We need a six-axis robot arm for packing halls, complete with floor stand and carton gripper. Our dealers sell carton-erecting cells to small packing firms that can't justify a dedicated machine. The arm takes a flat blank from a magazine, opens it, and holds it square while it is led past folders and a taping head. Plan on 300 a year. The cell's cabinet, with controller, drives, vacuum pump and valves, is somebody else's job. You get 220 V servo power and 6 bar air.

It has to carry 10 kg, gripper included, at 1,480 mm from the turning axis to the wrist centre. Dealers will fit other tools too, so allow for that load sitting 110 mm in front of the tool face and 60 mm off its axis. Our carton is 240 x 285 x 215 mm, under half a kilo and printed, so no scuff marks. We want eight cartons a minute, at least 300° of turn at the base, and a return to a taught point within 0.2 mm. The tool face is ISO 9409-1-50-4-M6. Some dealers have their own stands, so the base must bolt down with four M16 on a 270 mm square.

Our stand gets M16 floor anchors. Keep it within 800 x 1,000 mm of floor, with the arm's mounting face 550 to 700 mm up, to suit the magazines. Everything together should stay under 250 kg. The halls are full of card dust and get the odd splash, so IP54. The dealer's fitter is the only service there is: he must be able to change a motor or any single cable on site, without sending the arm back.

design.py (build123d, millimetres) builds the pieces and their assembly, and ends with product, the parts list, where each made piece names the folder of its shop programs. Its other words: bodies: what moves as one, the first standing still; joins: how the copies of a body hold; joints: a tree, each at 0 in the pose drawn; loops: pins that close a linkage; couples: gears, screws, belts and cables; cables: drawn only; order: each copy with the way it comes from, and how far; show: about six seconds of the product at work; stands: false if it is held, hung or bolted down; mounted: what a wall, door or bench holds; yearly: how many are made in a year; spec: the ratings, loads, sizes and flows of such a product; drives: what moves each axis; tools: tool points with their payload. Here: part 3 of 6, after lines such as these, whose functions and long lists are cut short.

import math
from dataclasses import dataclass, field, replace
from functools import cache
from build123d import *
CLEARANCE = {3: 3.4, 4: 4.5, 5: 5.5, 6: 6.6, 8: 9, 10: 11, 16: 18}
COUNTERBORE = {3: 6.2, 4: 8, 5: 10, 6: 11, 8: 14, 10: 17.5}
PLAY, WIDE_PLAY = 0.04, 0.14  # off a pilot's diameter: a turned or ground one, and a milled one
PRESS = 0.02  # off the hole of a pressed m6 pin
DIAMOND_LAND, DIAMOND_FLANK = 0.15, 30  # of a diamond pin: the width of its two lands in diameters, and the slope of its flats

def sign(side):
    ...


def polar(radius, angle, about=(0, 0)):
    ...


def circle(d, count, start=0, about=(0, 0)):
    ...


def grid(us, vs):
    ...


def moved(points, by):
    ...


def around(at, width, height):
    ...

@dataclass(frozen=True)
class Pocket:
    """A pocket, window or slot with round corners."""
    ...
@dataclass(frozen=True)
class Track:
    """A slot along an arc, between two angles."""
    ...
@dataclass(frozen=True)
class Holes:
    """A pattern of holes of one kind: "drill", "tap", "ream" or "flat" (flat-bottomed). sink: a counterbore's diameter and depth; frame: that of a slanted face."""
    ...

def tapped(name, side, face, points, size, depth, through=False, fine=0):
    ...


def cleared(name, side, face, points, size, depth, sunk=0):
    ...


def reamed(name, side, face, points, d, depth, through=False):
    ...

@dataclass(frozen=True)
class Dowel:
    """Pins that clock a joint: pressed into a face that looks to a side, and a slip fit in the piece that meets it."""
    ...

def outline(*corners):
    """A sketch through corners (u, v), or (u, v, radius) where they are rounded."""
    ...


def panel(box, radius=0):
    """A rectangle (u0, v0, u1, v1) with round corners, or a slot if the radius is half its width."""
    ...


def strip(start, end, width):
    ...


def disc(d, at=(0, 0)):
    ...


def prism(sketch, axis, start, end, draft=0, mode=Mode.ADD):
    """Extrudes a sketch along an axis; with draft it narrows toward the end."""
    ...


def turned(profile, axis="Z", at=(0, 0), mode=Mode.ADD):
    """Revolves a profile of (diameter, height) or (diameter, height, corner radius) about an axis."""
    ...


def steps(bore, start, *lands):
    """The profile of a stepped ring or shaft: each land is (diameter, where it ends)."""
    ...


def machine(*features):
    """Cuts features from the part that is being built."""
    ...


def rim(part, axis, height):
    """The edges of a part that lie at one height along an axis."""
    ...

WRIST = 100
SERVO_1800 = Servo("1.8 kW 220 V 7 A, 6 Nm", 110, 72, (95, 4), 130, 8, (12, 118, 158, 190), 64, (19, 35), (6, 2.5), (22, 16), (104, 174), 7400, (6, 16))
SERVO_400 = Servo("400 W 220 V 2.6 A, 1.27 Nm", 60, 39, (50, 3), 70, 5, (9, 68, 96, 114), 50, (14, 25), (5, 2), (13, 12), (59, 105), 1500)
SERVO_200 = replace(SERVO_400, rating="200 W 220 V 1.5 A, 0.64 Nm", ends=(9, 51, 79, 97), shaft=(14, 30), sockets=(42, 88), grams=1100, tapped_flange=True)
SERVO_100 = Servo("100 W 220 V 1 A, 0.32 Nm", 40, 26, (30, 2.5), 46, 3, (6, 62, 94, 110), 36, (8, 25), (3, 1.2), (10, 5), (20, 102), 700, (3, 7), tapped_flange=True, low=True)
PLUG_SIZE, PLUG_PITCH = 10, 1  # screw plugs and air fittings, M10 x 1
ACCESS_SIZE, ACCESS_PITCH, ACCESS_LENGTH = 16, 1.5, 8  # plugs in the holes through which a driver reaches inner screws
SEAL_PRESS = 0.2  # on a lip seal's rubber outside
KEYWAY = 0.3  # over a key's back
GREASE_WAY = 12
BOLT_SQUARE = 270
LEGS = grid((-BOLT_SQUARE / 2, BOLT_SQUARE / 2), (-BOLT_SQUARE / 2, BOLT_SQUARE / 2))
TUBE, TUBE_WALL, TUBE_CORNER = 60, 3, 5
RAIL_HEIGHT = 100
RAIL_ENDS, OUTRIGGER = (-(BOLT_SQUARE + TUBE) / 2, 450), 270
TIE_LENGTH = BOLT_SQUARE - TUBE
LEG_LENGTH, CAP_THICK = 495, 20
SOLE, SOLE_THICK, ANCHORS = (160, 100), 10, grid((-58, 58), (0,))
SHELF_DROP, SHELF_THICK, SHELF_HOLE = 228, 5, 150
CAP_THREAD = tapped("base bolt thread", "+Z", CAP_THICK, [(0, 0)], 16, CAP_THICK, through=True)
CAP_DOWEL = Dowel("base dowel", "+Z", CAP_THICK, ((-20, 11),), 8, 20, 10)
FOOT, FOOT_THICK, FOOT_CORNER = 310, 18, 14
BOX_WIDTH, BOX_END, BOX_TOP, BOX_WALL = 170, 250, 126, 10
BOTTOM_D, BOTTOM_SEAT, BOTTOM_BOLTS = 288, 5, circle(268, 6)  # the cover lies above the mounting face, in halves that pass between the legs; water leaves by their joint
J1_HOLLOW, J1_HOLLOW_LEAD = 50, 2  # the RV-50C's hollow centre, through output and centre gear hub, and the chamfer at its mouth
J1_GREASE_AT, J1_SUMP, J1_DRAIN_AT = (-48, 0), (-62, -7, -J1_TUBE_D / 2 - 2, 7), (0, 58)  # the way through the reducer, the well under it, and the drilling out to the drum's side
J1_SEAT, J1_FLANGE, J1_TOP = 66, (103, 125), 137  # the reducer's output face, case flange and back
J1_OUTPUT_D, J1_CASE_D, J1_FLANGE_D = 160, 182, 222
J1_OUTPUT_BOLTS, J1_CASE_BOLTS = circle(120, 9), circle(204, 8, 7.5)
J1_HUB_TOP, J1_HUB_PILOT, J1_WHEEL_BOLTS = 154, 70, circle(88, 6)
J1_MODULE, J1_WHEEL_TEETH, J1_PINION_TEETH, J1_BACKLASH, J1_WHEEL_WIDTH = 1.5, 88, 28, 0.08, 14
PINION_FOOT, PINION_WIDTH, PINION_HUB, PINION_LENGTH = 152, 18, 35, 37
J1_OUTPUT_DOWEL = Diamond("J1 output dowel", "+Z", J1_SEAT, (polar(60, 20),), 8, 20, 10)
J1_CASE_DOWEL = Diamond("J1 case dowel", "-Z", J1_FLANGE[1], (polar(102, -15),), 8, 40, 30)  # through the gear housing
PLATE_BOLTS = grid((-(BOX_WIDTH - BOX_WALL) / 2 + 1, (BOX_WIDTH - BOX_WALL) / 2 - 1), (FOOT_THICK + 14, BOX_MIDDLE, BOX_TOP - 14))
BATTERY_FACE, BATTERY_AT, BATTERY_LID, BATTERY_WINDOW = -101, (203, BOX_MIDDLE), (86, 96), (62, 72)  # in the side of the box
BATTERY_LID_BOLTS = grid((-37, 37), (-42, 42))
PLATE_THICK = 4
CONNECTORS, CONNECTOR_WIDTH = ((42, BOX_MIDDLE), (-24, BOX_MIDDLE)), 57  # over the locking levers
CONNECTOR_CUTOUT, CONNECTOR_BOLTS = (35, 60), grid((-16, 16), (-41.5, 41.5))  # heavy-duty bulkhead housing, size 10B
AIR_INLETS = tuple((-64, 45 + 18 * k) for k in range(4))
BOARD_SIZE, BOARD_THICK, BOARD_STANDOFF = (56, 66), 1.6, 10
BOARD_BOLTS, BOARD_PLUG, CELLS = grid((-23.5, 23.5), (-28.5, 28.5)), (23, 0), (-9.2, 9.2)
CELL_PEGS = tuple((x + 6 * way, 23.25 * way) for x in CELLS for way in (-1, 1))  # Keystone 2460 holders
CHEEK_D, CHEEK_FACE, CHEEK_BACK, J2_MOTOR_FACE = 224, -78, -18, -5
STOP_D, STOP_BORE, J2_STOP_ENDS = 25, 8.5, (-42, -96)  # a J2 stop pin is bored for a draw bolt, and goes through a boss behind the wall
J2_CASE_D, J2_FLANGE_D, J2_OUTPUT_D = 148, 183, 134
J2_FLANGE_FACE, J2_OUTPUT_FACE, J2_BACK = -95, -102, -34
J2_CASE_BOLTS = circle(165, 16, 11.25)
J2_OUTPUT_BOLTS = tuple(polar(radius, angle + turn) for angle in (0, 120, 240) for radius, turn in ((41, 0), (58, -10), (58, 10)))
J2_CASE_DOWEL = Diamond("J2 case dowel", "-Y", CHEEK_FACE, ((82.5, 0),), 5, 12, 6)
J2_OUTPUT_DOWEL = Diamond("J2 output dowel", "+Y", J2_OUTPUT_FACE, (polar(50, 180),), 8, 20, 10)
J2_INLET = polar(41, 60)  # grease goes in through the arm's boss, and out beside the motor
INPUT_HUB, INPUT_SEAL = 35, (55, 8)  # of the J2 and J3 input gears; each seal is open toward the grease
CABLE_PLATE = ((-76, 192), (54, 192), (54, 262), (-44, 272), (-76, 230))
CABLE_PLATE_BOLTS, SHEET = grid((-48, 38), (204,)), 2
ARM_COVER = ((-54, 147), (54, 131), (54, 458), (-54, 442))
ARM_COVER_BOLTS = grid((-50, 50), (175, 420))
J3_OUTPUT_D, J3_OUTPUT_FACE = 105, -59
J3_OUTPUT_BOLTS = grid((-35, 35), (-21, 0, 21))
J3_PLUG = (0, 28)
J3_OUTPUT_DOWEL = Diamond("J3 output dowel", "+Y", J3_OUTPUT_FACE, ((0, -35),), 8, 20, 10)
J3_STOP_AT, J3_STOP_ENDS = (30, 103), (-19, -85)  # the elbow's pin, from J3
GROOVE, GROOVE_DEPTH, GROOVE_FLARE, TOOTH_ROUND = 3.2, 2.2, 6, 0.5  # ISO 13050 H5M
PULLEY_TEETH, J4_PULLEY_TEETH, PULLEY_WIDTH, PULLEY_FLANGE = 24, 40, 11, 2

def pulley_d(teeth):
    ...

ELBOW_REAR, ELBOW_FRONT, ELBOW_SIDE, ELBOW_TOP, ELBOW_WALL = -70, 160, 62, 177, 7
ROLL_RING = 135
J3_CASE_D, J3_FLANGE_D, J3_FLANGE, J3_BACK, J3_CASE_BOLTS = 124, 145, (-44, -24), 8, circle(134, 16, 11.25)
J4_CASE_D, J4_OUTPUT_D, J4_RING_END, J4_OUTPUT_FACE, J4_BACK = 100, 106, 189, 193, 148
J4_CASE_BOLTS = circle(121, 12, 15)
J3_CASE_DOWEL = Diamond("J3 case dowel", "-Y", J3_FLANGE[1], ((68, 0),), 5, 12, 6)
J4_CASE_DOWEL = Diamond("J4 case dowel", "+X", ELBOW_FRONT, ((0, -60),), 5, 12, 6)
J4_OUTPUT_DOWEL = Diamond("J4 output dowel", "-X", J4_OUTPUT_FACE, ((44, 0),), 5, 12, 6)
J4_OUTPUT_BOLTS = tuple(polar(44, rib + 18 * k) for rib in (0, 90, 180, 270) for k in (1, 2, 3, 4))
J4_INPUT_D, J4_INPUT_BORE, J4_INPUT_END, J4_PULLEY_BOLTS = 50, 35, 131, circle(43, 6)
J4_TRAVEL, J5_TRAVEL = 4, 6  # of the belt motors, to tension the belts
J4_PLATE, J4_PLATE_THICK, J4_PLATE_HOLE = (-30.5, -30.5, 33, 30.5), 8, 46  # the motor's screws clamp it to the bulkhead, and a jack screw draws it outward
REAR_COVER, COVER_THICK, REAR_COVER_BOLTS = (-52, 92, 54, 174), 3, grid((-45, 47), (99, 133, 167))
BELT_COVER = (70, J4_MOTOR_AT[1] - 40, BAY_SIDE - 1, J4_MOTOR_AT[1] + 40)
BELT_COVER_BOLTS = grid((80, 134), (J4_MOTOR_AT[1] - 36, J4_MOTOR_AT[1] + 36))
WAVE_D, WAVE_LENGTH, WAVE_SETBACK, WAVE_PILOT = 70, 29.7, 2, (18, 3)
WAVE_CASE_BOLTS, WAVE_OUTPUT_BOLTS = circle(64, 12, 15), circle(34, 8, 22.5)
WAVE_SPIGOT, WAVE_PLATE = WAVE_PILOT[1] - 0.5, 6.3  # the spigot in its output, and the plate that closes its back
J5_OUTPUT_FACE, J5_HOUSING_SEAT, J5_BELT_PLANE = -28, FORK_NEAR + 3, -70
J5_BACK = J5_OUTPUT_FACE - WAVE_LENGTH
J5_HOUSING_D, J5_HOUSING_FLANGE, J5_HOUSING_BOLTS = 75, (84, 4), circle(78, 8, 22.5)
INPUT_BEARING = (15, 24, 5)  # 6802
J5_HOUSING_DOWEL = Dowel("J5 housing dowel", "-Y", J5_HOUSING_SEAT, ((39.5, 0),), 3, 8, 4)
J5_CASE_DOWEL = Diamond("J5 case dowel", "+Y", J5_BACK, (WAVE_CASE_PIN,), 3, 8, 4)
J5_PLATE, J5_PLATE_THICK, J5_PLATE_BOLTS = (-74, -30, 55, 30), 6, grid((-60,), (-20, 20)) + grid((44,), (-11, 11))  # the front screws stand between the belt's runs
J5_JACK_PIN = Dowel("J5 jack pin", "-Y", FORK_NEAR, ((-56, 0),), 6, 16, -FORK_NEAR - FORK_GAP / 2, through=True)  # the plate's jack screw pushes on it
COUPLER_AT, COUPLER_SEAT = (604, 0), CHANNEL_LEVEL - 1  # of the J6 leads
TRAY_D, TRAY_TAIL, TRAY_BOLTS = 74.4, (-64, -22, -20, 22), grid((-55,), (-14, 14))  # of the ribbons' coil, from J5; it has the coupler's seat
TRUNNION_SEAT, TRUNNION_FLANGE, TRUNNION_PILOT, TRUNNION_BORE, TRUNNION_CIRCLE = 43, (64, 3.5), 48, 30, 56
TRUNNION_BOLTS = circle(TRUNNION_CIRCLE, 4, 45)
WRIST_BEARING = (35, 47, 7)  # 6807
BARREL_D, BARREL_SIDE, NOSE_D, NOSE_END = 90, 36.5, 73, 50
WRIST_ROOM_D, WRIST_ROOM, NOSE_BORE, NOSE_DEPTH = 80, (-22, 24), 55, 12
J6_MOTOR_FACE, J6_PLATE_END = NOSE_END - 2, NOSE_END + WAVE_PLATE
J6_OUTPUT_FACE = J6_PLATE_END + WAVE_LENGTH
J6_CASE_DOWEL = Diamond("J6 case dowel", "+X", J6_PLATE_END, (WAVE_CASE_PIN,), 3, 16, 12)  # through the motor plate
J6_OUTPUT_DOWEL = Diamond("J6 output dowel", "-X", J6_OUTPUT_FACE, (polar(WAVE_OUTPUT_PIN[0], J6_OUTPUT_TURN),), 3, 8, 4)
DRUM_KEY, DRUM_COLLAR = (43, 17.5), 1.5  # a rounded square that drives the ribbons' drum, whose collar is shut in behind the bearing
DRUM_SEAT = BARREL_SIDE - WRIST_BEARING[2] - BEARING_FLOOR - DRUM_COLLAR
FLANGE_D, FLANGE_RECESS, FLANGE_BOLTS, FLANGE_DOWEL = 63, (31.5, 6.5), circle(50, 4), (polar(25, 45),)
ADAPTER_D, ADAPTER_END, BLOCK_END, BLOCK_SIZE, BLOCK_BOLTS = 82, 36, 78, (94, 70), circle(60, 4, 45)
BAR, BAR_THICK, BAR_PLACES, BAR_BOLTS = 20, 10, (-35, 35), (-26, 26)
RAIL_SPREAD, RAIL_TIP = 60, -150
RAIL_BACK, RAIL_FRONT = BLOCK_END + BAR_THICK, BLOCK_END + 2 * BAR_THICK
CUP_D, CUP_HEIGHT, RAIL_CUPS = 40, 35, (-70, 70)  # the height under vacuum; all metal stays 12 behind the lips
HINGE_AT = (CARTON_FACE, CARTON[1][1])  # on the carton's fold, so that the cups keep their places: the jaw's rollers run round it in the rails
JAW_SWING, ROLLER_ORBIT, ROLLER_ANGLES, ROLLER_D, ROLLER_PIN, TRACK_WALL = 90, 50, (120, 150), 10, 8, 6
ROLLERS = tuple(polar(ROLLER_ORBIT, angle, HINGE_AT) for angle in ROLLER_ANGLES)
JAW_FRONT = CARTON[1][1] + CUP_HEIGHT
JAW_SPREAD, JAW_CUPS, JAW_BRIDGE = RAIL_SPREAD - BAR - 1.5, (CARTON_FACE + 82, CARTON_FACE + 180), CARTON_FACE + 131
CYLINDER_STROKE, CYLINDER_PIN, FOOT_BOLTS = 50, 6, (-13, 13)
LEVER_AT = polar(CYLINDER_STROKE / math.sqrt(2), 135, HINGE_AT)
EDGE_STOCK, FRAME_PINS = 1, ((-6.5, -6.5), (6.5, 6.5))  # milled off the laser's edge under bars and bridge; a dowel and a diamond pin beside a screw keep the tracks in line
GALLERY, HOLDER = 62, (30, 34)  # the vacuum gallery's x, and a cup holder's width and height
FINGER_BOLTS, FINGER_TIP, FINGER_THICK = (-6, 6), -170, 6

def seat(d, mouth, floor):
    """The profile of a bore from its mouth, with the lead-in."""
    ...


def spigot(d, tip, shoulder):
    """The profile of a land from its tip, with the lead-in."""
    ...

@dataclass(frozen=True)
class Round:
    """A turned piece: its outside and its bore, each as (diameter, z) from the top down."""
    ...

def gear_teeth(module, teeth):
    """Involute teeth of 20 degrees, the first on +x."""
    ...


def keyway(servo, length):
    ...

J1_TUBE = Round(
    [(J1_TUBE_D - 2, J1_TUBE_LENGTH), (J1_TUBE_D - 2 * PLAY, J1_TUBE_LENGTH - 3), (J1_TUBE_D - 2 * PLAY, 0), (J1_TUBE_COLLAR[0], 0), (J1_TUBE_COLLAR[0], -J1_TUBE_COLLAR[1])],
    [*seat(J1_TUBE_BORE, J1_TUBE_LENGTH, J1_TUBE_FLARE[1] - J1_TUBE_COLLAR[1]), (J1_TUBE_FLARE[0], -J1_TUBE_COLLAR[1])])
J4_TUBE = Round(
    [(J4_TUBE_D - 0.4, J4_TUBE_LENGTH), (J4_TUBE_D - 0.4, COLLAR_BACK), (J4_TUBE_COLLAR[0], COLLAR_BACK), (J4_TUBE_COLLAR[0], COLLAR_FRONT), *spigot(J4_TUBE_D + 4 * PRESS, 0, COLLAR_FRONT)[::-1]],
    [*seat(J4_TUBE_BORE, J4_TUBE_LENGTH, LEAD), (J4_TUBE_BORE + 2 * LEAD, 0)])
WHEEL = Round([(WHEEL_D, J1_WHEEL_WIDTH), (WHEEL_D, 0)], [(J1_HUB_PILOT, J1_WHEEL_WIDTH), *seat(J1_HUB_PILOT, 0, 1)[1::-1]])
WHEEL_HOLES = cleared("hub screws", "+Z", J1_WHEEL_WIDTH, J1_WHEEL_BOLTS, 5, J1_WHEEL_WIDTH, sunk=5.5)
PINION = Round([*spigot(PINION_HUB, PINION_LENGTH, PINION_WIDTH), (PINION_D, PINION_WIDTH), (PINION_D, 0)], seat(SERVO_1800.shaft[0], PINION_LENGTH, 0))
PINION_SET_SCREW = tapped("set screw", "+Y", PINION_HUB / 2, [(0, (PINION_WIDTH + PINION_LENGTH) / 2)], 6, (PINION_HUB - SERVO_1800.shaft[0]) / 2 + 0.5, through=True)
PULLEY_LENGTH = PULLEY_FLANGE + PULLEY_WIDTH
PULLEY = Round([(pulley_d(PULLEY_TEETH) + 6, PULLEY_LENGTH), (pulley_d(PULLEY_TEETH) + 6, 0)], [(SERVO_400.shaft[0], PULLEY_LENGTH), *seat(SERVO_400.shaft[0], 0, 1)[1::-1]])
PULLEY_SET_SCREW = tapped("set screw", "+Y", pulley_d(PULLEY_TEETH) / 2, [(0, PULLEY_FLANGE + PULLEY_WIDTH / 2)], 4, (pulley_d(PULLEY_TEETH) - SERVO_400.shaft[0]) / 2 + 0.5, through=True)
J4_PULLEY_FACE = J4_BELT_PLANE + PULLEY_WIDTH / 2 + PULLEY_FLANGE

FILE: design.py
J4_PULLEY = Round(
    [(pulley_d(J4_PULLEY_TEETH) + 6, PULLEY_LENGTH), (pulley_d(J4_PULLEY_TEETH) + 6, 0)],
    [(J4_INPUT_BORE, PULLEY_LENGTH), (J4_INPUT_BORE, J4_PULLEY_FACE - J4_INPUT_END), *seat(J4_INPUT_D, 0, J4_PULLEY_FACE - J4_INPUT_END)[::-1]])
J4_PULLEY_HOLES = cleared("hub screws", "+Z", PULLEY_LENGTH, J4_PULLEY_BOLTS, 3, PULLEY_LENGTH - J4_PULLEY_FACE + J4_INPUT_END, sunk=3.2)
JOURNAL = (BARREL_SIDE - WRIST_BEARING[2] - TRUNNION_SEAT, BARREL_SIDE - TRUNNION_SEAT)
TRUNNION = Round(
    [*spigot(TRUNNION_FLANGE[0], TRUNNION_FLANGE[1], 0), *spigot(TRUNNION_PILOT - PLAY, JOURNAL[1] + 1.5, 0)[::-1], (WRIST_BEARING[0] + 4, JOURNAL[1] + 1.5), (WRIST_BEARING[0] + 4, JOURNAL[1]), *spigot(WRIST_BEARING[0] + 0.01, *JOURNAL)[::-1]],
    seat(TRUNNION_BORE, TRUNNION_FLANGE[1], JOURNAL[0]))
TRUNNION_HOLES = cleared("flange screws", "+Z", TRUNNION_FLANGE[1], TRUNNION_BOLTS, 3, TRUNNION_FLANGE[1], sunk=1.7)
TRUNNION_CUTS = (TRUNNION_HOLES, tapped("jacking threads", "+Z", TRUNNION_FLANGE[1], circle(TRUNNION_CIRCLE, 2), 3, TRUNNION_FLANGE[1], through=True))
J5_HOUSING_DEPTH = J5_HOUSING_SEAT - J5_BACK
J5_HOUSING_HEIGHT = J5_HOUSING_DEPTH + WAVE_PLATE
INPUT_BEARING_SEAT = J5_HOUSING_HEIGHT - 1
J5_HOUSING = Round(
    [*spigot(J5_HOUSING_D, J5_HOUSING_HEIGHT, J5_HOUSING_FLANGE[1]), J5_HOUSING_FLANGE, (J5_HOUSING_FLANGE[0], 0)],
    [(INPUT_BEARING[1] - 3, J5_HOUSING_HEIGHT), (INPUT_BEARING[1] - 3, INPUT_BEARING_SEAT), *seat(INPUT_BEARING[1] - PRESS / 2, J5_HOUSING_DEPTH, INPUT_BEARING_SEAT)[::-1], *seat(WAVE_D, 0, J5_HOUSING_DEPTH)[::-1]])
J5_HOUSING_HOLES = cleared("fork screws", "+Z", J5_HOUSING_FLANGE[1], J5_HOUSING_BOLTS, 3, J5_HOUSING_FLANGE[1])
J5_HOUSING_CUTS = (
    Holes("fork screws' heads", "+Z", J5_HOUSING_HEIGHT, J5_HOUSING_BOLTS, COUNTERBORE[3], J5_HOUSING_HEIGHT - J5_HOUSING_FLANGE[1], "flat"),
    replace(J5_HOUSING_HOLES, side="-Z", face=0),
    tapped("reducer screws", "+Z", J5_HOUSING_HEIGHT, WAVE_CASE_BOLTS, 3, WAVE_PLATE, through=True),
    replace(J5_CASE_DOWEL, side="-Z", face=J5_HOUSING_DEPTH).seat,
    reamed("fork dowel", "-Z", 0, J5_HOUSING_DOWEL.points, J5_HOUSING_DOWEL.d, J5_HOUSING_FLANGE[1], through=True),
)
J6_PLATE_BACK, J6_RIM = J6_MOTOR_FACE - NOSE_END, WAVE_PLATE + 2
J6_PLATE = Round(
    [(NOSE_D, J6_RIM), (NOSE_D, 0), *spigot(NOSE_BORE - PLAY, J6_PLATE_BACK, 0)[::-1]],
    [*seat(WAVE_D, J6_RIM, WAVE_PLATE), (SERVO_100.pilot[0], WAVE_PLATE), *seat(SERVO_100.pilot[0], J6_PLATE_BACK, 0)[1::-1]])
J6_MOTOR_HOLES = cleared("motor screws", "+Z", WAVE_PLATE, SERVO_100.bolts(), 3, WAVE_PLATE - J6_PLATE_BACK, sunk=3.2)
J6_PLATE_CUTS = (J6_MOTOR_HOLES, cleared("reducer screws", "+Z", WAVE_PLATE, WAVE_CASE_BOLTS, 3, WAVE_PLATE), replace(J6_CASE_DOWEL, side="+Z", face=WAVE_PLATE).seat_in(WAVE_PLATE))
FLANGE_THICK = WRIST - J6_OUTPUT_FACE
FLANGE_FLOOR, FLANGE_RELIEF = FLANGE_THICK - FLANGE_RECESS[1], (57, 2)  # relieved over the heads of the reducer's screws
TOOL_FLANGE = Round(
    [*spigot(FLANGE_D - PLAY, FLANGE_THICK, FLANGE_RELIEF[1]), FLANGE_RELIEF, (FLANGE_RELIEF[0], 0), *spigot(WAVE_PILOT[0] - PLAY, -WAVE_SPIGOT, 0)[::-1]],
    [*seat(FLANGE_RECESS[0], FLANGE_THICK, FLANGE_FLOOR), (10, FLANGE_FLOOR), (10, -WAVE_SPIGOT)])
J6_OUTPUT_HOLES = cleared("output screws", "+Z", FLANGE_THICK, WAVE_OUTPUT_BOLTS[::2], 6, FLANGE_THICK, sunk=8.5)
TOOL_FLANGE_CUTS = (J6_OUTPUT_HOLES, tapped("tool screws", "+Z", FLANGE_THICK, FLANGE_BOLTS, 6, 10), reamed("tool dowel", "+Z", FLANGE_THICK, FLANGE_DOWEL, 6, 8), replace(J6_OUTPUT_DOWEL, side="-Z", face=0).seat)
ADAPTER = Round(
    [(ADAPTER_D - 8, ADAPTER_END), (ADAPTER_D, ADAPTER_END - 4), (ADAPTER_D, 11), (ADAPTER_D - 12, 5), (FLANGE_D + 3, 5), (FLANGE_D + 3, 0), *spigot(FLANGE_RECESS[0] - PLAY, -4, 0)[::-1]],
    [(24, ADAPTER_END), (24, -4)])
ADAPTER_HOLES = cleared("flange screws", "+Z", ADAPTER_END, FLANGE_BOLTS, 6, ADAPTER_END, sunk=ADAPTER_END - 8)
ADAPTER_CUTS = (ADAPTER_HOLES, tapped("block screws", "+Z", ADAPTER_END, BLOCK_BOLTS, 5, 13), reamed("flange dowel", "-Z", 0, FLANGE_DOWEL, 6 - PRESS, 8))


def stop_pin(ends, bore=STOP_BORE):
    length, d = ends[0] - ends[1], STOP_D + 2 * PRESS
    return Round([(d - 2, length), (d, length - 1), (d, 2), (d - 1, 0)], [(bore, length), (bore, 0)])


J3_STOP_PIN = stop_pin(J3_STOP_ENDS, bore=0)  # solid, since it ends inside the elbow's box
J3_STOP_THREAD = tapped("draw thread", "+Z", J3_STOP_ENDS[0] - J3_STOP_ENDS[1], [(0, 0)], 10, 16)


def turned_piece(shape, *cuts):
    with BuildPart() as piece:
        turned(shape.profile)
        machine(*cuts)
    return piece.part


def make_j1_tube():
    return turned_piece(J1_TUBE)


def make_j4_tube():
    return turned_piece(J4_TUBE)


def make_trunnion():
    return turned_piece(TRUNNION, *TRUNNION_CUTS)


def make_j2_stop_pin():
    return turned_piece(stop_pin(J2_STOP_ENDS))


def make_j3_stop_pin():
    return turned_piece(J3_STOP_PIN, J3_STOP_THREAD)


def make_j5_housing():
    return turned_piece(J5_HOUSING, *J5_HOUSING_CUTS)


def make_j6_plate():
    return turned_piece(J6_PLATE, *J6_PLATE_CUTS)


def make_tool_flange():
    return turned_piece(TOOL_FLANGE, *TOOL_FLANGE_CUTS)


def make_adapter():
    return turned_piece(ADAPTER, *ADAPTER_CUTS)


def make_j1_wheel():
    with BuildPart() as wheel:
        prism(gear_teeth(J1_MODULE, J1_WHEEL_TEETH), "Z", 0, J1_WHEEL_WIDTH)
        turned([(0, J1_WHEEL_WIDTH), *WHEEL.bore, (0, 0)], mode=Mode.SUBTRACT)
        machine(WHEEL_HOLES)
    return wheel.part


def make_j1_pinion():
    with BuildPart() as pinion:
        prism(gear_teeth(J1_MODULE, J1_PINION_TEETH), "Z", 0, PINION_WIDTH)
        turned([(0, PINION_LENGTH), *PINION.outside[:3], (0, PINION_WIDTH)])
        turned([(0, PINION_LENGTH), *PINION.bore, (0, 0)], mode=Mode.SUBTRACT)
        keyway(SERVO_1800, PINION_LENGTH)
        machine(PINION_SET_SCREW)
    return pinion.part


def groove_circle(teeth):
    return pulley_d(teeth) - 2 * GROOVE_DEPTH + GROOVE


def pulley_teeth(teeth):
    """Round grooves that flare to rounded tips, the first on +x."""
    radius, middle = pulley_d(teeth) / 2, (groove_circle(teeth) / 2, 0)
    right, left = (polar(GROOVE / 2, side * (90 + GROOVE_FLARE), middle) for side in (-1, 1))
    with BuildSketch() as gap:
        with BuildLine():
            ThreePointArc(right, (radius - GROOVE_DEPTH, 0), left)
            Polyline(right, polar(GROOVE, -GROOVE_FLARE, right), polar(GROOVE, GROOVE_FLARE, left), left)
        make_face()
    with BuildSketch() as sketch:
        Circle(radius)
        with Locations(*(Rot(0, 0, 360 * k / teeth) for k in range(teeth))):
            add(gap.sketch, mode=Mode.SUBTRACT)
        fillet(sketch.vertices().filter_by(lambda corner: math.hypot(corner.X, corner.Y) > radius - 0.01), TOOTH_ROUND)
    return sketch.sketch


def pulley_blank(shape, teeth):
    """A toothed pulley with one flange; the two of a belt have theirs on opposite sides."""
    with BuildPart() as pulley:
        turned(shape.profile)
        prism(pierced(disc(pulley_d(teeth) + 10), pulley_teeth(teeth)), "Z", PULLEY_FLANGE, PULLEY_LENGTH, mode=Mode.SUBTRACT)
    return pulley.part


def make_pulley():
    with BuildPart() as pulley:
        add(pulley_blank(PULLEY, PULLEY_TEETH))
        keyway(SERVO_400, PULLEY_LENGTH)
        machine(PULLEY_SET_SCREW)
    return pulley.part


def make_j4_pulley():
    with BuildPart() as pulley:
        add(pulley_blank(J4_PULLEY, J4_PULLEY_TEETH))
        machine(J4_PULLEY_HOLES)
    return pulley.part


# ================================================================ flat pieces, lying on z = 0
def pierced(plan, *openings):
    with BuildSketch() as flat:
        add(plan)
        for opening in openings:
            add(opening, mode=Mode.SUBTRACT)
    return flat.sketch


def discs(d, points):
    return [disc(d, at) for at in points]


def plate(flat, thickness, *cuts):
    with BuildPart() as piece:
        prism(flat, "Z", 0, thickness)
        machine(*cuts)
    return piece.part


CONNECTOR_THREADS = tapped("connector screws", "+Z", PLATE_THICK, [at for centre in CONNECTORS for at in moved(CONNECTOR_BOLTS, centre)], 4, PLATE_THICK, through=True)
AIR_THREADS = tapped("air inlets", "+Z", PLATE_THICK, AIR_INLETS, PLUG_SIZE, PLATE_THICK, through=True, fine=PLUG_PITCH)
STANDOFF_HOLES = Holes("standoffs", "+Z", PLATE_THICK, BOARD_BOLTS, 4.2, PLATE_THICK, through=True)


def connector_plate_flat():
    return pierced(panel((-BOX_WIDTH / 2, FOOT_THICK + 1, BOX_WIDTH / 2, BOX_TOP - 1), 4), *discs(CLEARANCE[4], PLATE_BOLTS), *(panel(around(at, *CONNECTOR_CUTOUT), 3) for at in CONNECTORS))


def make_connector_plate():
    return plate(connector_plate_flat(), PLATE_THICK, CONNECTOR_THREADS, AIR_THREADS)


def battery_lid_flat():
    return pierced(panel(around((0, 0), *BATTERY_LID), 4), *discs(CLEARANCE[4], BATTERY_LID_BOLTS))


def make_battery_lid():
    return plate(battery_lid_flat(), PLATE_THICK, STANDOFF_HOLES)


def bottom_cover_flat():
    """The half on +x."""
    return pierced(disc(BOTTOM_D), panel((-BOTTOM_D, -BOTTOM_D, 0.5, BOTTOM_D)), *discs(CLEARANCE[4], [at for at in BOTTOM_BOLTS if at[0] > 0]))


def make_bottom_cover():
    return plate(bottom_cover_flat(), SHEET)


def cable_plate_flat():
    return pierced(outline(*((*corner, 3) for corner in CABLE_PLATE)), *discs(CLEARANCE[4], CABLE_PLATE_BOLTS))


def make_cable_plate():
    return plate(cable_plate_flat(), SHEET)


def arm_cover_flat():
    return pierced(outline(*((*corner, 2) for corner in ARM_COVER)), *discs(CLEARANCE[4], ARM_COVER_BOLTS))


def make_arm_cover():
    return plate(arm_cover_flat(), SHEET)


def rear_cover_flat():
    return pierced(panel(REAR_COVER, 7), *discs(CLEARANCE[4], REAR_COVER_BOLTS))


def make_rear_cover():
    return plate(rear_cover_flat(), COVER_THICK)


def belt_cover_flat():
    return pierced(panel(BELT_COVER, 5), *discs(CLEARANCE[3], BELT_COVER_BOLTS))


def make_belt_cover():
    return plate(belt_cover_flat(), COVER_THICK)


J4_PLATE_CUTS = (
    tapped("motor screws", "+Z", J4_PLATE_THICK, SERVO_400.bolts(), 5, J4_PLATE_THICK, through=True),
    tapped("jack screw", "+X", J4_PLATE[2], [(0, J4_PLATE_THICK / 2)], 4, J4_PLATE[2] - J4_PLATE_HOLE / 2 + 0.5, through=True),
)
J5_JACK_SLOT = around(J5_JACK_PIN.points[0], J5_JACK_PIN.d + 1 + J5_TRAVEL, J5_JACK_PIN.d + 1)
J5_PLATE_CUTS = (
    cleared("motor screws", "+Z", J5_PLATE_THICK, SERVO_200.bolts(), 5, J5_PLATE_THICK),
    tapped("jack screw", "-X", J5_PLATE[0], [(0, J5_PLATE_THICK / 2)], 3, J5_JACK_SLOT[0] - J5_PLATE[0] + 1, through=True),
)


def j4_plate_flat():
    return pierced(panel(J4_PLATE, 6), disc(J4_PLATE_HOLE))


def make_j4_plate():
    return plate(j4_plate_flat(), J4_PLATE_THICK, *J4_PLATE_CUTS)


def j5_plate_flat():
    slots = [panel(around(at, CLEARANCE[4] + J5_TRAVEL, CLEARANCE[4]), CLEARANCE[4] / 2) for at in J5_PLATE_BOLTS]
    return pierced(panel(J5_PLATE, 4), disc(SERVO_200.pilot[0] + 0.3), panel(J5_JACK_SLOT, (J5_JACK_PIN.d + 1) / 2), *slots)


def make_j5_plate():
    return plate(j5_plate_flat(), J5_PLATE_THICK, *J5_PLATE_CUTS)


def foot_plate_flat():
    return pierced(panel(around((0, 0), *SOLE), 8), *discs(CLEARANCE[16], ANCHORS))


def make_foot_plate():
    return plate(foot_plate_flat(), SOLE_THICK)


def shelf_flat():
    return pierced(panel(around((0, 0), BOLT_SQUARE, BOLT_SQUARE)), disc(SHELF_HOLE), *(panel(around(at, TUBE, TUBE), TUBE_CORNER) for at in LEGS))


def make_shelf():
    return plate(shelf_flat(), SHELF_THICK)


def cap_flat():
    return panel(around((0, 0), TUBE, TUBE), TUBE_CORNER)


def make_leg_cap():
    return plate(cap_flat(), CAP_THICK, CAP_THREAD, CAP_DOWEL.seat)


def make_battery_board():
    return plate(pierced(panel(around((0, 0), *BOARD_SIZE)), *discs(3.2, BOARD_BOLTS), *discs(2.65, CELL_PEGS)), BOARD_THICK)


# ================================================================ the coil of J6's ribbons, about J5
# Two flat flex cables stand on edge in a tray, and wind on and off a drum that turns with the wrist, as a clock spring does.
# Their 333 free length lies in 1.6 turns against the wall and 2.9 on the drum; J5's range takes 1.9 to 2.7, at radii of ten thicknesses and more.
RIBBONS, RIBBON_WIDTH = (1.5, 1.2), 9  # power and encoder
SLIT = sum(RIBBONS) - 0.3  # pinches the pair, in the drum and in the tray

DRUM_D, DRUM_WINDOW, COIL_D = TRUNNION_BORE - 1, 14, 70  # the plugs pass the window
COIL_FLOOR, LID_THICK, LID_BOSS = 3, 1.5, (10, 4)
COIL_TOP = COIL_FLOOR + RIBBON_WIDTH + 0.5
COIL_START, COIL_END = 30, 135  # the angles at which the pair leaves the drum and the tray
COIL_RADII = (DRUM_D + sum(RIBBONS)) / 2, (COIL_D - sum(RIBBONS)) / 2
DRUM_SLIT = Track("slit", "+Z", COIL_TOP, COIL_FLOOR, polar(8, COIL_START), COIL_RADII[0] - 8, (COIL_START - 180, COIL_START), SLIT)
TRAY_MOUTH = polar(COIL_RADII[1], COIL_END)
TRAY_BEND = polar(24, COIL_END + 90, TRAY_MOUTH)
TRAY_SLIT = Track("slit", "+Z", COIL_TOP, COIL_FLOOR, polar(20, COIL_END, TRAY_BEND), 20, (270, COIL_END + 180), SLIT)
TRAY_EXIT = (TRAY_TAIL[0], TRAY_SLIT.at[1] - TRAY_SLIT.radius)
LID_HOLES = cleared("tray screws", "+Z", COIL_TOP + LID_THICK, TRAY_BOLTS, 3, LID_THICK + LID_BOSS[1], sunk=3.5)


def blunted(sketch, near, radius):
    """Rounds off the feather edge that lies nearest to a place."""
    with BuildSketch() as blunt:
        add(sketch)
        fillet(blunt.vertices().sort_by_distance((*near, 0))[0], radius)
    return blunt.sketch


def tray_plan():
    with BuildSketch() as plan:
        add([disc(TRAY_D), panel(TRAY_TAIL, 6), strip(TRAY_MOUTH, TRAY_BEND, SLIT + 4)])
    return plan.sketch


def make_ribbon_tray():
    room = pierced(tray_plan(), disc(COIL_D), strip(TRAY_MOUTH, TRAY_BEND, SLIT), TRAY_SLIT.plan(), strip(polar(TRAY_SLIT.radius, 270, TRAY_SLIT.at), TRAY_EXIT, SLIT))
    with BuildPart() as tray:
        prism(tray_plan(), "Z", 0, COIL_FLOOR)
        prism(blunted(room, polar(13, COIL_END + 90, TRAY_MOUTH), 0.8), "Z", COIL_FLOOR, COIL_TOP)
        turned(steps(0, 0, (TRUNNION_FLANGE[0] + 0.6, TRUNNION_SEAT + TRUNNION_FLANGE[1] + 0.2 - COUPLER_SEAT), (DRUM_D + 1.4, COIL_FLOOR)), mode=Mode.SUBTRACT)
        machine(Holes("lid bosses", "+Z", COIL_TOP, TRAY_BOLTS, CLEARANCE[3], COIL_TOP, through=True, sink=(LID_BOSS[0] + 0.6, LID_BOSS[1])))
    return tray.part


def make_tray_lid():
    with BuildPart() as lid:
        prism(tray_plan(), "Z", COIL_TOP, COIL_TOP + LID_THICK)
        for at in TRAY_BOLTS:
            prism(disc(LID_BOSS[0], at), "Z", COIL_TOP - LID_BOSS[1], COIL_TOP)
        machine(LID_HOLES)
    return lid.part


def make_ribbon_drum():
    """The collar's rim meets the bearing's outer ring only."""
    foot, collar, key = WRIST_ROOM[1] - COUPLER_SEAT, DRUM_SEAT - COUPLER_SEAT, DRUM_KEY[0] - 0.5
    head = pierced(disc(DRUM_D), disc(DRUM_WINDOW), DRUM_SLIT.plan())
    with BuildPart() as drum:
        prism(panel(around((0, 0), key, key), DRUM_KEY[1] - 0.25), "Z", foot, collar)
        turned(steps(0, collar, (WRIST_BEARING[1] - 0.6, collar + 1.2), (DRUM_D, COIL_FLOOR)))
        turned(steps(WRIST_BEARING[1] - 5, collar, (WRIST_BEARING[1] - 0.6, collar + DRUM_COLLAR + 0.3)))
        turned([(0, foot), (DRUM_D, foot), (DRUM_D - 4, foot + 2), (DRUM_D - 4, COIL_FLOOR - 7), (DRUM_WINDOW, COIL_FLOOR - 1), (DRUM_WINDOW, COIL_FLOOR), (0, COIL_FLOOR)], mode=Mode.SUBTRACT)
        prism(blunted(head, polar(DRUM_D / 2, COIL_START - 33), 0.6), "Z", COIL_FLOOR, COIL_TOP - 0.5)
    return drum.part


# ================================================================ pedestal tubes, along z
def tube(width, height, length):
    return plate(pierced(panel(around((0, 0), width, height), TUBE_CORNER), panel(around((0, 0), width - 2 * TUBE_WALL, height - 2 * TUBE_WALL), TUBE_CORNER - TUBE_WALL)), length)


def make_leg():
    return tube(TUBE, TUBE, LEG_LENGTH)


def make_floor_rail():
    return tube(TUBE, RAIL_HEIGHT, RAIL_ENDS[1] - RAIL_ENDS[0])


def make_floor_tie():
    return tube(TUBE, RAIL_HEIGHT, TIE_LENGTH)


def make_outrigger():
    return tube(TUBE, RAIL_HEIGHT, OUTRIGGER)


# ================================================================ gripper
BLOCK_THICK = BLOCK_END - ADAPTER_END
BLOCK_HOLES = cleared("adapter screws", "+Z", BLOCK_THICK, BLOCK_BOLTS, 5, BLOCK_THICK, sunk=BLOCK_THICK - 20)
GALLERY_AT = ((0, GALLERY - ADAPTER_END),)
BLOCK_CUTS = (
    BLOCK_HOLES,
    tapped("cross bar screws", "+Z", BLOCK_THICK, grid(BAR_PLACES, BAR_BOLTS), 5, 13),
    Holes("vacuum gallery", "+Y", BLOCK_SIZE[1] / 2, GALLERY_AT, 7, BLOCK_SIZE[1], through=True),
    *(tapped("outlet", side, sign(side) * BLOCK_SIZE[1] / 2, GALLERY_AT, PLUG_SIZE, 10, fine=PLUG_PITCH) for side in ("+Y", "-Y")),
    Holes("inlet gallery", "-X", -BLOCK_SIZE[0] / 2, GALLERY_AT, 6, BLOCK_SIZE[0] / 2 - 1),
    tapped("inlet", "-X", -BLOCK_SIZE[0] / 2, GALLERY_AT, PLUG_SIZE, 10, fine=PLUG_PITCH),
)


def manifold_plan():
    return panel(around((0, 0), *BLOCK_SIZE), 6)


def make_manifold():
    return plate(manifold_plan(), BLOCK_THICK, *BLOCK_CUTS)


def frame_pins(along, across):
    return tuple(at for middle in across for at in moved(FRAME_PINS, (along, middle)))


RAIL_DOWELS = Dowel("rail dowels", "-X", RAIL_BACK, frame_pins(BAR_PLACES[1], (-RAIL_SPREAD, RAIL_SPREAD)), 3, 12, 6)
BRIDGE_DOWELS = Dowel("bridge dowels", "+Y", JAW_FRONT + BAR_THICK, frame_pins(JAW_BRIDGE, (-JAW_SPREAD, JAW_SPREAD)), 3, 12, 6)
BAR_LENGTH, BRIDGE_LENGTH = 2 * RAIL_SPREAD + BAR, 2 * JAW_SPREAD + BAR
BAR_CUTS = (
    cleared("manifold and rail screws", "+Z", BAR_THICK, grid((0,), (-RAIL_SPREAD, *BAR_BOLTS, RAIL_SPREAD)), 5, BAR_THICK),
    tapped("clevis screws", "+Z", BAR_THICK, grid((0,), FOOT_BOLTS), 4, BAR_THICK, through=True),
    reamed("rail dowels", "+Z", BAR_THICK, frame_pins(0, (-RAIL_SPREAD, RAIL_SPREAD)), RAIL_DOWELS.d, BAR_THICK, through=True),
)
BRIDGE_CUTS = (
    cleared("jaw arm screws", "+Z", BAR_THICK, grid((0,), (-JAW_SPREAD, JAW_SPREAD)), 5, BAR_THICK),
    reamed("jaw arm dowels", "+Z", BAR_THICK, [(x, -y) for x, y in frame_pins(0, (-JAW_SPREAD, JAW_SPREAD))], BRIDGE_DOWELS.d, BAR_THICK, through=True),
)


def make_cross_bar():
    return plate(panel(around((0, 0), BAR, BAR_LENGTH)), BAR_THICK, *BAR_CUTS)


def make_jaw_bridge():
    return plate(panel(around((0, 0), BAR, BRIDGE_LENGTH)), BAR_THICK, *BRIDGE_CUTS)


def cup_holes(side, face, places):
    return Holes("cup stems", side, face, grid(places, (BAR / 2,)), PLUG_SIZE + 0.5, BAR_THICK, through=True)


ROLLER_TRACK = Track("roller track", "+Z", BAR, -0.5, HINGE_AT, ROLLER_ORBIT, (ROLLER_ANGLES[0] - 1, ROLLER_ANGLES[1] + JAW_SWING + 1.5), ROLLER_D + 0.2)
JAW_TIP = JAW_CUPS[1] + 22
RAIL_CUTS = (
    Pocket("cross bar seat", "-X", RAIL_BACK - EDGE_STOCK, RAIL_BACK, (RAIL_TIP - 8, -7, RAIL_CUPS[1] + HOLDER[0] / 2 + 3, BAR + 7), 6.5),
    replace(RAIL_DOWELS, points=frame_pins(BAR_PLACES[1], (BAR / 2,))).seat,
    cup_holes("-X", RAIL_BACK, RAIL_CUPS),
    tapped("cross bar screws", "-X", RAIL_BACK, grid(BAR_PLACES, (BAR / 2,)), 5, BAR_THICK, through=True),
    tapped("finger screws", "-X", RAIL_BACK, grid(FINGER_BOLTS, (BAR / 2,)), 4, BAR_THICK, through=True),
)
JAW_CUTS = (
    reamed("hinge pins", "+Z", BAR, ROLLERS, ROLLER_PIN - PRESS, BAR, through=True),
    reamed("lever pin", "+Z", BAR, [LEVER_AT], CYLINDER_PIN - PRESS, BAR, through=True),
    Pocket("bridge seat", "+Y", JAW_FRONT + BAR_THICK + EDGE_STOCK, JAW_FRONT + BAR_THICK, (JAW_CUPS[0] - HOLDER[0] / 2 - 3, -7, JAW_TIP + 8, BAR + 7), 6.5),
    replace(BRIDGE_DOWELS, points=frame_pins(JAW_BRIDGE, (BAR / 2,))).seat,
    cup_holes("+Y", JAW_FRONT + BAR_THICK, JAW_CUPS),
    tapped("bridge screw", "+Y", JAW_FRONT + BAR_THICK, [(JAW_BRIDGE, BAR / 2)], 5, BAR_THICK, through=True),
)


def rail_flat():
    root, back = HINGE_AT[1] - ROLLER_ORBIT, RAIL_BACK - EDGE_STOCK
    with BuildSketch() as flat:
        add(ROLLER_TRACK.plan(TRACK_WALL))
        add(outline((back, RAIL_TIP, 2), (RAIL_FRONT, RAIL_TIP, 2), (RAIL_FRONT, root + BAR_THICK), (back, root + 2 * BAR_THICK)))
    return flat.sketch


def make_cup_rail():
    return plate(rail_flat(), BAR, ROLLER_TRACK, *RAIL_CUTS)


def jaw_flat():
    (x, y), (heel, foot), back, tip, wall = *ROLLERS, JAW_FRONT + BAR_THICK + EDGE_STOCK, JAW_TIP, 10
    return outline((tip, JAW_FRONT, 2), (tip, back, 2), (x + 2 * wall, back, 8), (x + wall / 2, y + wall, 8), (x - wall / 2, y + wall, 8), (heel - wall, foot + wall / 2, 8), (heel - wall, foot - wall, 8), (x + wall, foot - wall, 8), (x + 3 * wall, JAW_FRONT, 10))


def make_jaw_arm():
    return plate(jaw_flat(), BAR, *JAW_CUTS)


FINGER_HOLES = cleared("finger screws", "+Z", FINGER_THICK, grid(FINGER_BOLTS, (-RAIL_SPREAD,)), 4, FINGER_THICK)


def finger_flat():
    return outline((-12, -RAIL_SPREAD + 9, 3), (-12, -RAIL_SPREAD - 12, 8), (-6, FINGER_TIP, 4), (6, FINGER_TIP, 4), (12, -RAIL_SPREAD - 12, 8), (12, -RAIL_SPREAD + 9, 3))


def make_finger():
    return plate(finger_flat(), FINGER_THICK, FINGER_HOLES)


# ================================================================ bought parts
def ring(bore, start, *lands):
    with BuildPart() as part:
        turned(steps(bore, start, *lands))
    return part.part


def hexagon(flats):
    with BuildSketch() as sketch:
        RegularPolygon(flats / 2, 6, major_radius=False)
    return sketch.sketch


def shank(size, length):
    ease = min(0.12 * size, 0.6)
    return [(0, -length), (size - 2 * ease, -length), (size, ease - length), (size, 0)]


@cache
def make_cap_screw(size, length):
    """ISO 4762."""
    head, key = {3: (5.5, 2.5), 4: (7, 3), 5: (8.5, 4), 6: (10, 5), 8: (13, 6), 10: (16, 8), 12: (18, 10), 16: (24, 14)}[size]
    with BuildPart() as screw:
        turned([*shank(size, length), (head, 0), (head, 0.9 * size), (head - 0.2 * size, size), (0, size)])
        prism(hexagon(key), "Z", 0.45 * size, size, mode=Mode.SUBTRACT)
    return screw.part


def make_washer_screw(size, length):
    """A cap screw with a captive washer, which bears at z = 0."""
    with BuildPart() as screw:
        with Locations((0, 0, 1)):
            add(make_cap_screw(size, length))
        prism(disc(2 * size), "Z", 0, 1)
    return screw.part


def make_low_screw(size, length):
    """DIN 7984."""
    head, height, key = {6: (10, 4, 4), 16: (24, 9, 12)}[size]
    with BuildPart() as screw:
        turned([*shank(size, length), (head, 0), (head, 0.9 * height), (head - 0.2 * height, height), (0, height)])
        prism(hexagon(key), "Z", 0.35 * height, height, mode=Mode.SUBTRACT)
    return screw.part


@cache
def make_button_screw(size, length):
    """ISO 7380."""
    with BuildPart() as screw:
        turned([*shank(size, length), (1.9 * size, 0), (1.9 * size, 0.1 * size), (1.6 * size, 0.33 * size), (0.8 * size, 0.55 * size), (0, 0.55 * size)])
        prism(hexagon(0.62 * size), "Z", 0.2 * size, size, mode=Mode.SUBTRACT)
    return screw.part


def make_set_screw(size, length):
    """ISO 4026."""
    with BuildPart() as screw:
        turned([*shank(size, length), (0, 0)])
        prism(hexagon(size / 2), "Z", -0.39 * length, 0, mode=Mode.SUBTRACT)
    return screw.part


def make_dowel(d, length):
    """ISO 2338."""
    with BuildPart() as pin:
        turned([(0, 0), (0.8 * d, 0), (d, 0.1 * d), (d, length - 0.1 * d), (0.8 * d, length), (0, length)])
    return pin.part


def make_diamond_pin(diamond):
    """A round shank, and a head that is relieved along x and bears on two lands."""
    d, neck, length = diamond.d, diamond.shank, diamond.length
    head, land, slope = d - PLAY, DIAMOND_LAND * d, math.tan(math.radians(DIAMOND_FLANK))
    apex = (math.sqrt(head**2 - land**2) + land / slope) / 2
    with BuildPart() as pin:
        turned([(0, 0), (0.8 * d, 0), (d, 0.1 * d), (d, neck), (head, neck), (head, length - 0.2 * d), (0.7 * d, length), (0, length)])
        prism(pierced(disc(2 * d), outline((slope * apex, 0), (0, apex), (-slope * apex, 0), (0, -apex))), "Z", neck, length, mode=Mode.SUBTRACT)
    return pin.part


def make_o_ring(bore, cord):
    with BuildPart() as seal:
        Torus((bore + cord) / 2, cord / 2)
    return seal.part


def make_lip_seal(shaft, outside, width):
    with BuildPart() as seal:
        turned([(outside + SEAL_PRESS, 0), (outside + SEAL_PRESS, width), (shaft + 3, width), (shaft - 0.3, 2), (shaft + 4, 1), (shaft + 6, width - 2), (outside - 4, width - 2), (outside - 4, 0)])
    return seal.part


def make_screw_plug():
    """DIN 908."""
    with BuildPart() as plug:
        turned([*shank(PLUG_SIZE, 8), (14, 0), (14, 3), (0, 3)])
        prism(hexagon(5), "Z", -2, 3, mode=Mode.SUBTRACT)
    return plug.part


def make_flush_plug(size):
    """DIN 906."""
    with BuildPart() as plug:
        turned([*shank(size, ACCESS_LENGTH), (0, 0)])
        prism(hexagon(size / 2), "Z", -4, 0, mode=Mode.SUBTRACT)
    return plug.part


BUFFER_BASE = 3


def make_buffer(buffer):
    """Moulded on a steel base, on which its sunk screws bear."""
    length, width, thick = buffer.size
    with BuildPart() as block:
        prism(panel(around((0, 0), length, width), 2), "Z", 0, thick)
        machine(cleared("screws", "+Z", thick, buffer.bolts, 4, thick, sunk=thick - BUFFER_BASE))
    return block.part


def servo_section(servo):
    """The motor's body, with its corners cut back for the screws."""
    with BuildSketch() as section:
        Rectangle(servo.frame, servo.frame)
        if not servo.tapped_flange:
            with PolarLocations(servo.bolt_circle / 2 - 0.9 * servo.bolt, 4, 45):
                Rectangle(servo.frame, servo.frame, align=(Align.MIN, Align.CENTER), mode=Mode.SUBTRACT)
        else:
            Circle(servo.corner - 2, mode=Mode.INTERSECT)
    return section.sketch


def servo_plugs(servo, start, end):
    """The keyed plugs that sit between two distances behind the flange."""
    d, length = servo.socket
    for reach, _, z in servo.plugs:
        if start < -z < end and servo.low:
            prism(panel(around((0, z), d, d), 1), "X", reach - length - 4, servo.frame / 2 + length)
        elif start < -z < end:
            turned(steps(0, reach - length - 4, (0.8 * d, reach - 0.7 * length), (d, reach - 0.15 * length), (0.7 * d, reach)), "X", (0, z))


def make_stator(servo):
    flange, end = servo.ends[:2]
    with BuildPart() as stator:
        with BuildSketch():
            Rectangle(servo.frame, servo.frame)
            Circle(servo.corner, mode=Mode.INTERSECT)
        extrude(amount=-flange)
        prism(servo_section(servo), "Z", -flange, -end)
        turned([(0, 0), *spigot(servo.pilot[0] - PLAY, servo.pilot[1], 0)[::-1], (0, servo.pilot[1])])
        servo_plugs(servo, 0, end)
        turned(steps(0, -end, (servo.shaft[0] + 3.06, 8 - end), (0.5 * servo.frame + 1, -flange - 4), (servo.shaft[0] + 3.06, servo.pilot[1])), mode=Mode.SUBTRACT)
        machine(servo.holes)
    return stator.part


def make_brake(servo):
    start, end = servo.ends[1:3]
    with BuildPart() as brake:
        prism(servo_section(servo), "Z", -start, -end)
        fillet(rim(brake, "Z", -end), servo.frame / 25)
        servo_plugs(servo, start, end)
        turned(steps(0, -end, (servo.shaft[0] + 4, -start - 9), (0.6 * servo.frame + 1, -start - 3), (servo.shaft[0] + 4, -start)), mode=Mode.SUBTRACT)
    return brake.part


def make_encoder(servo):
    start, end = servo.ends[2:]
    with BuildPart() as encoder:
        turned([(0, -end), (servo.cap, -end, servo.cap / 14), (servo.cap, -start), (0, -start)])
        servo_plugs(servo, start, end)
        turned(steps(0, 4 - end, (0.6 * servo.cap, -start - 3), (servo.shaft[0] + 4, -start)), mode=Mode.SUBTRACT)
    return encoder.part


def make_rotor(servo):
    """Shaft with its key, magnets, brake disc and code disc."""
    (flange, stator, brake, end), (d, length) = servo.ends, servo.shaft
    with BuildPart() as rotor:
        turned(steps(0, 6 - end, (0.5 * servo.cap, 8 - end), (d + 3, -stator - 8), (0.6 * servo.frame, -stator - 4), (d + 3, 8.1 - stator), (0.5 * servo.frame, -flange - 4.1), (d + 3, servo.pilot[1] + 1), (d - 0.02, length)))
        prism(panel((0, -servo.key[0] / 2 + 0.01, d / 2 + servo.key[1], servo.key[0] / 2 - 0.01)), "Z", 0.4 * length, length - 1)
        if servo.end_thread:
            machine(servo.shaft_thread)
    return rotor.part


def keyed_bore(servo, mouth, floor, side):
    prism(disc(servo.shaft[0]), side, mouth, floor, mode=Mode.SUBTRACT)
    prism(panel((0, -servo.key[0] / 2, servo.shaft[0] / 2 + servo.key[1] + KEYWAY, servo.key[0] / 2)), side, mouth, floor, mode=Mode.SUBTRACT)


O_RING_CORD, O_RING_GROOVE = 2.5, (2, 3.4)


def groove(d, height, axis):
    """An O-ring's groove in a pilot."""
    depth, width = O_RING_GROOVE
    turned(steps(d - 2 * depth, height - width / 2, (d + 2, height + width / 2)), axis, mode=Mode.SUBTRACT)


def grease_way(side, face, back, at):
    return Holes("grease way", side, face, (at,), GREASE_WAY, back - face, through=True)


def seal_bore(d):
    return d - 2 * O_RING_GROOVE[0]


# The reducers stand on their joint's axis; their teeth, pins, cranks and bearings are not drawn.
J1_CASE_HOLES = cleared("case screws", "-Z", J1_FLANGE[0], J1_CASE_BOLTS, 10, J1_FLANGE[1] - J1_FLANGE[0])
J1_OUTPUT_THREADS = tapped("output threads", "-Z", J1_SEAT, J1_OUTPUT_BOLTS, 10, 21)
J1_HUB_THREADS = tapped("wheel threads", "+Z", J1_HUB_TOP, J1_WHEEL_BOLTS, 5, 9, through=True)
J1_O_RING = J1_FLANGE[1] + 6


def make_j1_case():
    with BuildPart() as case:
        turned([(J1_OUTPUT_D + 0.06, J1_SEAT + 10), (J1_CASE_D, J1_SEAT + 10), (J1_CASE_D, J1_FLANGE[0]), (J1_FLANGE_D, J1_FLANGE[0]), (J1_FLANGE_D, J1_FLANGE[1]), *spigot(J1_CASE_D - PLAY, J1_TOP, J1_FLANGE[1])[::-1],
                (J1_OUTPUT_D + 0.06, J1_TOP), (J1_OUTPUT_D + 0.06, 116), (J1_OUTPUT_D - 12, 116), (J1_OUTPUT_D - 12, 98), (J1_OUTPUT_D + 0.06, 98)])
        groove(J1_CASE_D, J1_O_RING, "Z")
        machine(J1_CASE_HOLES, J1_CASE_DOWEL.socket)
    return case.part


def make_j1_output():
    with BuildPart() as output:
        turned([(J1_HOLLOW + 2 * J1_HOLLOW_LEAD, J1_SEAT), *spigot(J1_OUTPUT_D - PLAY, J1_SEAT, 97.95), (J1_OUTPUT_D - 12.1, 97.95), (J1_OUTPUT_D - 12.1, 116.05), (J1_OUTPUT_D - PLAY, 116.05), (J1_OUTPUT_D - PLAY, J1_TOP - 1), (76, J1_TOP - 1), (76, 112), (82, 112), (82, 100),
                (J1_HOLLOW, 100), (J1_HOLLOW, J1_SEAT + J1_HOLLOW_LEAD)])
        machine(J1_OUTPUT_THREADS, J1_OUTPUT_DOWEL.socket, grease_way("-Z", J1_SEAT, J1_TOP, J1_GREASE_AT))
    return output.part


def make_j1_input():
    with BuildPart() as hub:
        turned(steps(J1_HOLLOW, 100.05, (81.9, 111.95), (75.94, J1_HUB_TOP - 9), (102, J1_HUB_TOP), (J1_HUB_PILOT - PLAY, J1_HUB_TOP + 6)))
        machine(J1_HUB_THREADS)
    return hub.part


J2_CASE_HOLES = cleared("case screws", "-Y", J2_FLANGE_FACE, J2_CASE_BOLTS, 8, CHEEK_FACE - J2_FLANGE_FACE, sunk=8.5)
J2_OUTPUT_THREADS = tapped("output threads", "-Y", J2_OUTPUT_FACE, J2_OUTPUT_BOLTS, 10, 21)
J3_CASE_HOLES = cleared("case screws", "-Y", J3_FLANGE[0], J3_CASE_BOLTS, 6, J3_FLANGE[1] - J3_FLANGE[0])
J3_OUTPUT_THREADS = tapped("output threads", "-Y", J3_OUTPUT_FACE, J3_OUTPUT_BOLTS, 10, 23)
J2_GEAR_END, J3_GEAR_END, INPUT_GEAR_D = -71, -40, 24
J2_O_RING, J3_O_RING = CHEEK_FACE + 14, J3_FLANGE[1] + 10


def cycloidal_case(output_d, flange_d, flange, case_d, back, o_ring, *holes):
    with BuildPart() as case:
        turned([(output_d + 0.06, flange[0]), (flange_d - 1, flange[0]), (flange_d, flange[0] + 0.5), (flange_d, flange[1]), *spigot(case_d - PLAY, back, flange[1])[::-1],
                (output_d + 0.06, back), (output_d + 0.06, back - 16), (output_d - 10, back - 16), (output_d - 10, back - 32), (output_d + 0.06, back - 32)], "Y")
        groove(case_d, o_ring, "Y")
        machine(*holes)
    return case.part


def cycloidal_output(output_d, face, back, hub_end, gear_end, *holes):
    with BuildPart() as output:
        turned([(0, face), *spigot(output_d - PLAY, face, back - 32.05), (output_d - 10.1, back - 32.05), (output_d - 10.1, back - 15.95), (output_d - PLAY, back - 15.95), (output_d - PLAY, back - 1),
                (INPUT_HUB + 3, back - 1), (INPUT_HUB + 3, hub_end), (INPUT_GEAR_D + 0.1, hub_end), (INPUT_GEAR_D + 0.1, gear_end - 9), (0, gear_end - 9)], "Y")
        machine(*holes)
    return output.part


def input_gear(servo, motor_face, gear_end):
    """Keyed to the motor's shaft and drawn onto it by an end screw."""
    mouth, floor = motor_face - servo.pilot[1] - 2, motor_face - servo.shaft[1]
    with BuildPart() as gear:
        turned([(CLEARANCE[6], gear_end), (INPUT_GEAR_D, gear_end), (INPUT_GEAR_D, floor - 8), (INPUT_HUB - 3, floor - 8), (INPUT_HUB, floor - 4), (INPUT_HUB, mouth), (CLEARANCE[6], mouth)], "Y")
        keyed_bore(servo, mouth, floor, "Y")
    return gear.part


def make_j2_case():
    return cycloidal_case(J2_OUTPUT_D, J2_FLANGE_D, (J2_FLANGE_FACE, CHEEK_FACE), J2_CASE_D, J2_BACK, J2_O_RING, J2_CASE_HOLES, J2_CASE_DOWEL.socket)


def make_j2_output():
    return cycloidal_output(J2_OUTPUT_D, J2_OUTPUT_FACE, J2_BACK, J2_BACK - 16, J2_GEAR_END, J2_OUTPUT_THREADS, J2_OUTPUT_DOWEL.socket, grease_way("-Y", J2_OUTPUT_FACE, J2_BACK, J2_INLET))


def make_j3_case():
    return cycloidal_case(J3_OUTPUT_D, J3_FLANGE_D, J3_FLANGE, J3_CASE_D, J3_BACK, J3_O_RING, J3_CASE_HOLES, J3_CASE_DOWEL.socket)


def make_j3_output():
    return cycloidal_output(J3_OUTPUT_D, J3_OUTPUT_FACE, J3_BACK, J3_BACK - 6, J3_GEAR_END, J3_OUTPUT_THREADS, J3_OUTPUT_DOWEL.socket, grease_way("-Y", J3_OUTPUT_FACE, J3_BACK, J3_PLUG))


J4_CASE_HOLES = cleared("case screws", "+X", J4_RING_END, J4_CASE_BOLTS, 5, J4_RING_END - ELBOW_FRONT, sunk=5.5)
J4_OUTPUT_THREADS = tapped("output threads", "+X", J4_OUTPUT_FACE, J4_OUTPUT_BOLTS, 4, 12)
J4_INPUT_THREADS = tapped("pulley threads", "-X", J4_INPUT_END, J4_PULLEY_BOLTS, 3, 8)


def make_j4_case():
    with BuildPart() as case:
        turned([(J4_INPUT_D + 0.04, J4_BACK), *spigot(J4_CASE_D - PLAY, J4_BACK, ELBOW_FRONT), (ROLL_RING, ELBOW_FRONT), (ROLL_RING, J4_RING_END), (J4_OUTPUT_D + 0.06, J4_RING_END), (J4_OUTPUT_D + 0.06, 181), (J4_OUTPUT_D + 2, 178),
                (J4_OUTPUT_D + 0.06, 175), (J4_OUTPUT_D + 0.06, 166), (80, 166), (80, 158), (J4_INPUT_D + 0.04, 158)], "X")
        machine(J4_CASE_HOLES, J4_CASE_DOWEL.socket)
    return case.part


def make_j4_output():
    with BuildPart() as output:
        turned([(J4_INPUT_BORE, J4_OUTPUT_FACE), *spigot(J4_OUTPUT_D - PLAY, J4_OUTPUT_FACE, 180.95), (J4_OUTPUT_D + 1.9, 178), (J4_OUTPUT_D - PLAY, 175.05), (J4_OUTPUT_D - PLAY, 166.05), (78, 166.05), (78, 177), (J4_INPUT_D + 0.04, 177), (J4_INPUT_D + 0.04, 188), (J4_INPUT_BORE, 188)], "X")
        machine(J4_OUTPUT_THREADS, J4_OUTPUT_DOWEL.socket)
    return output.part
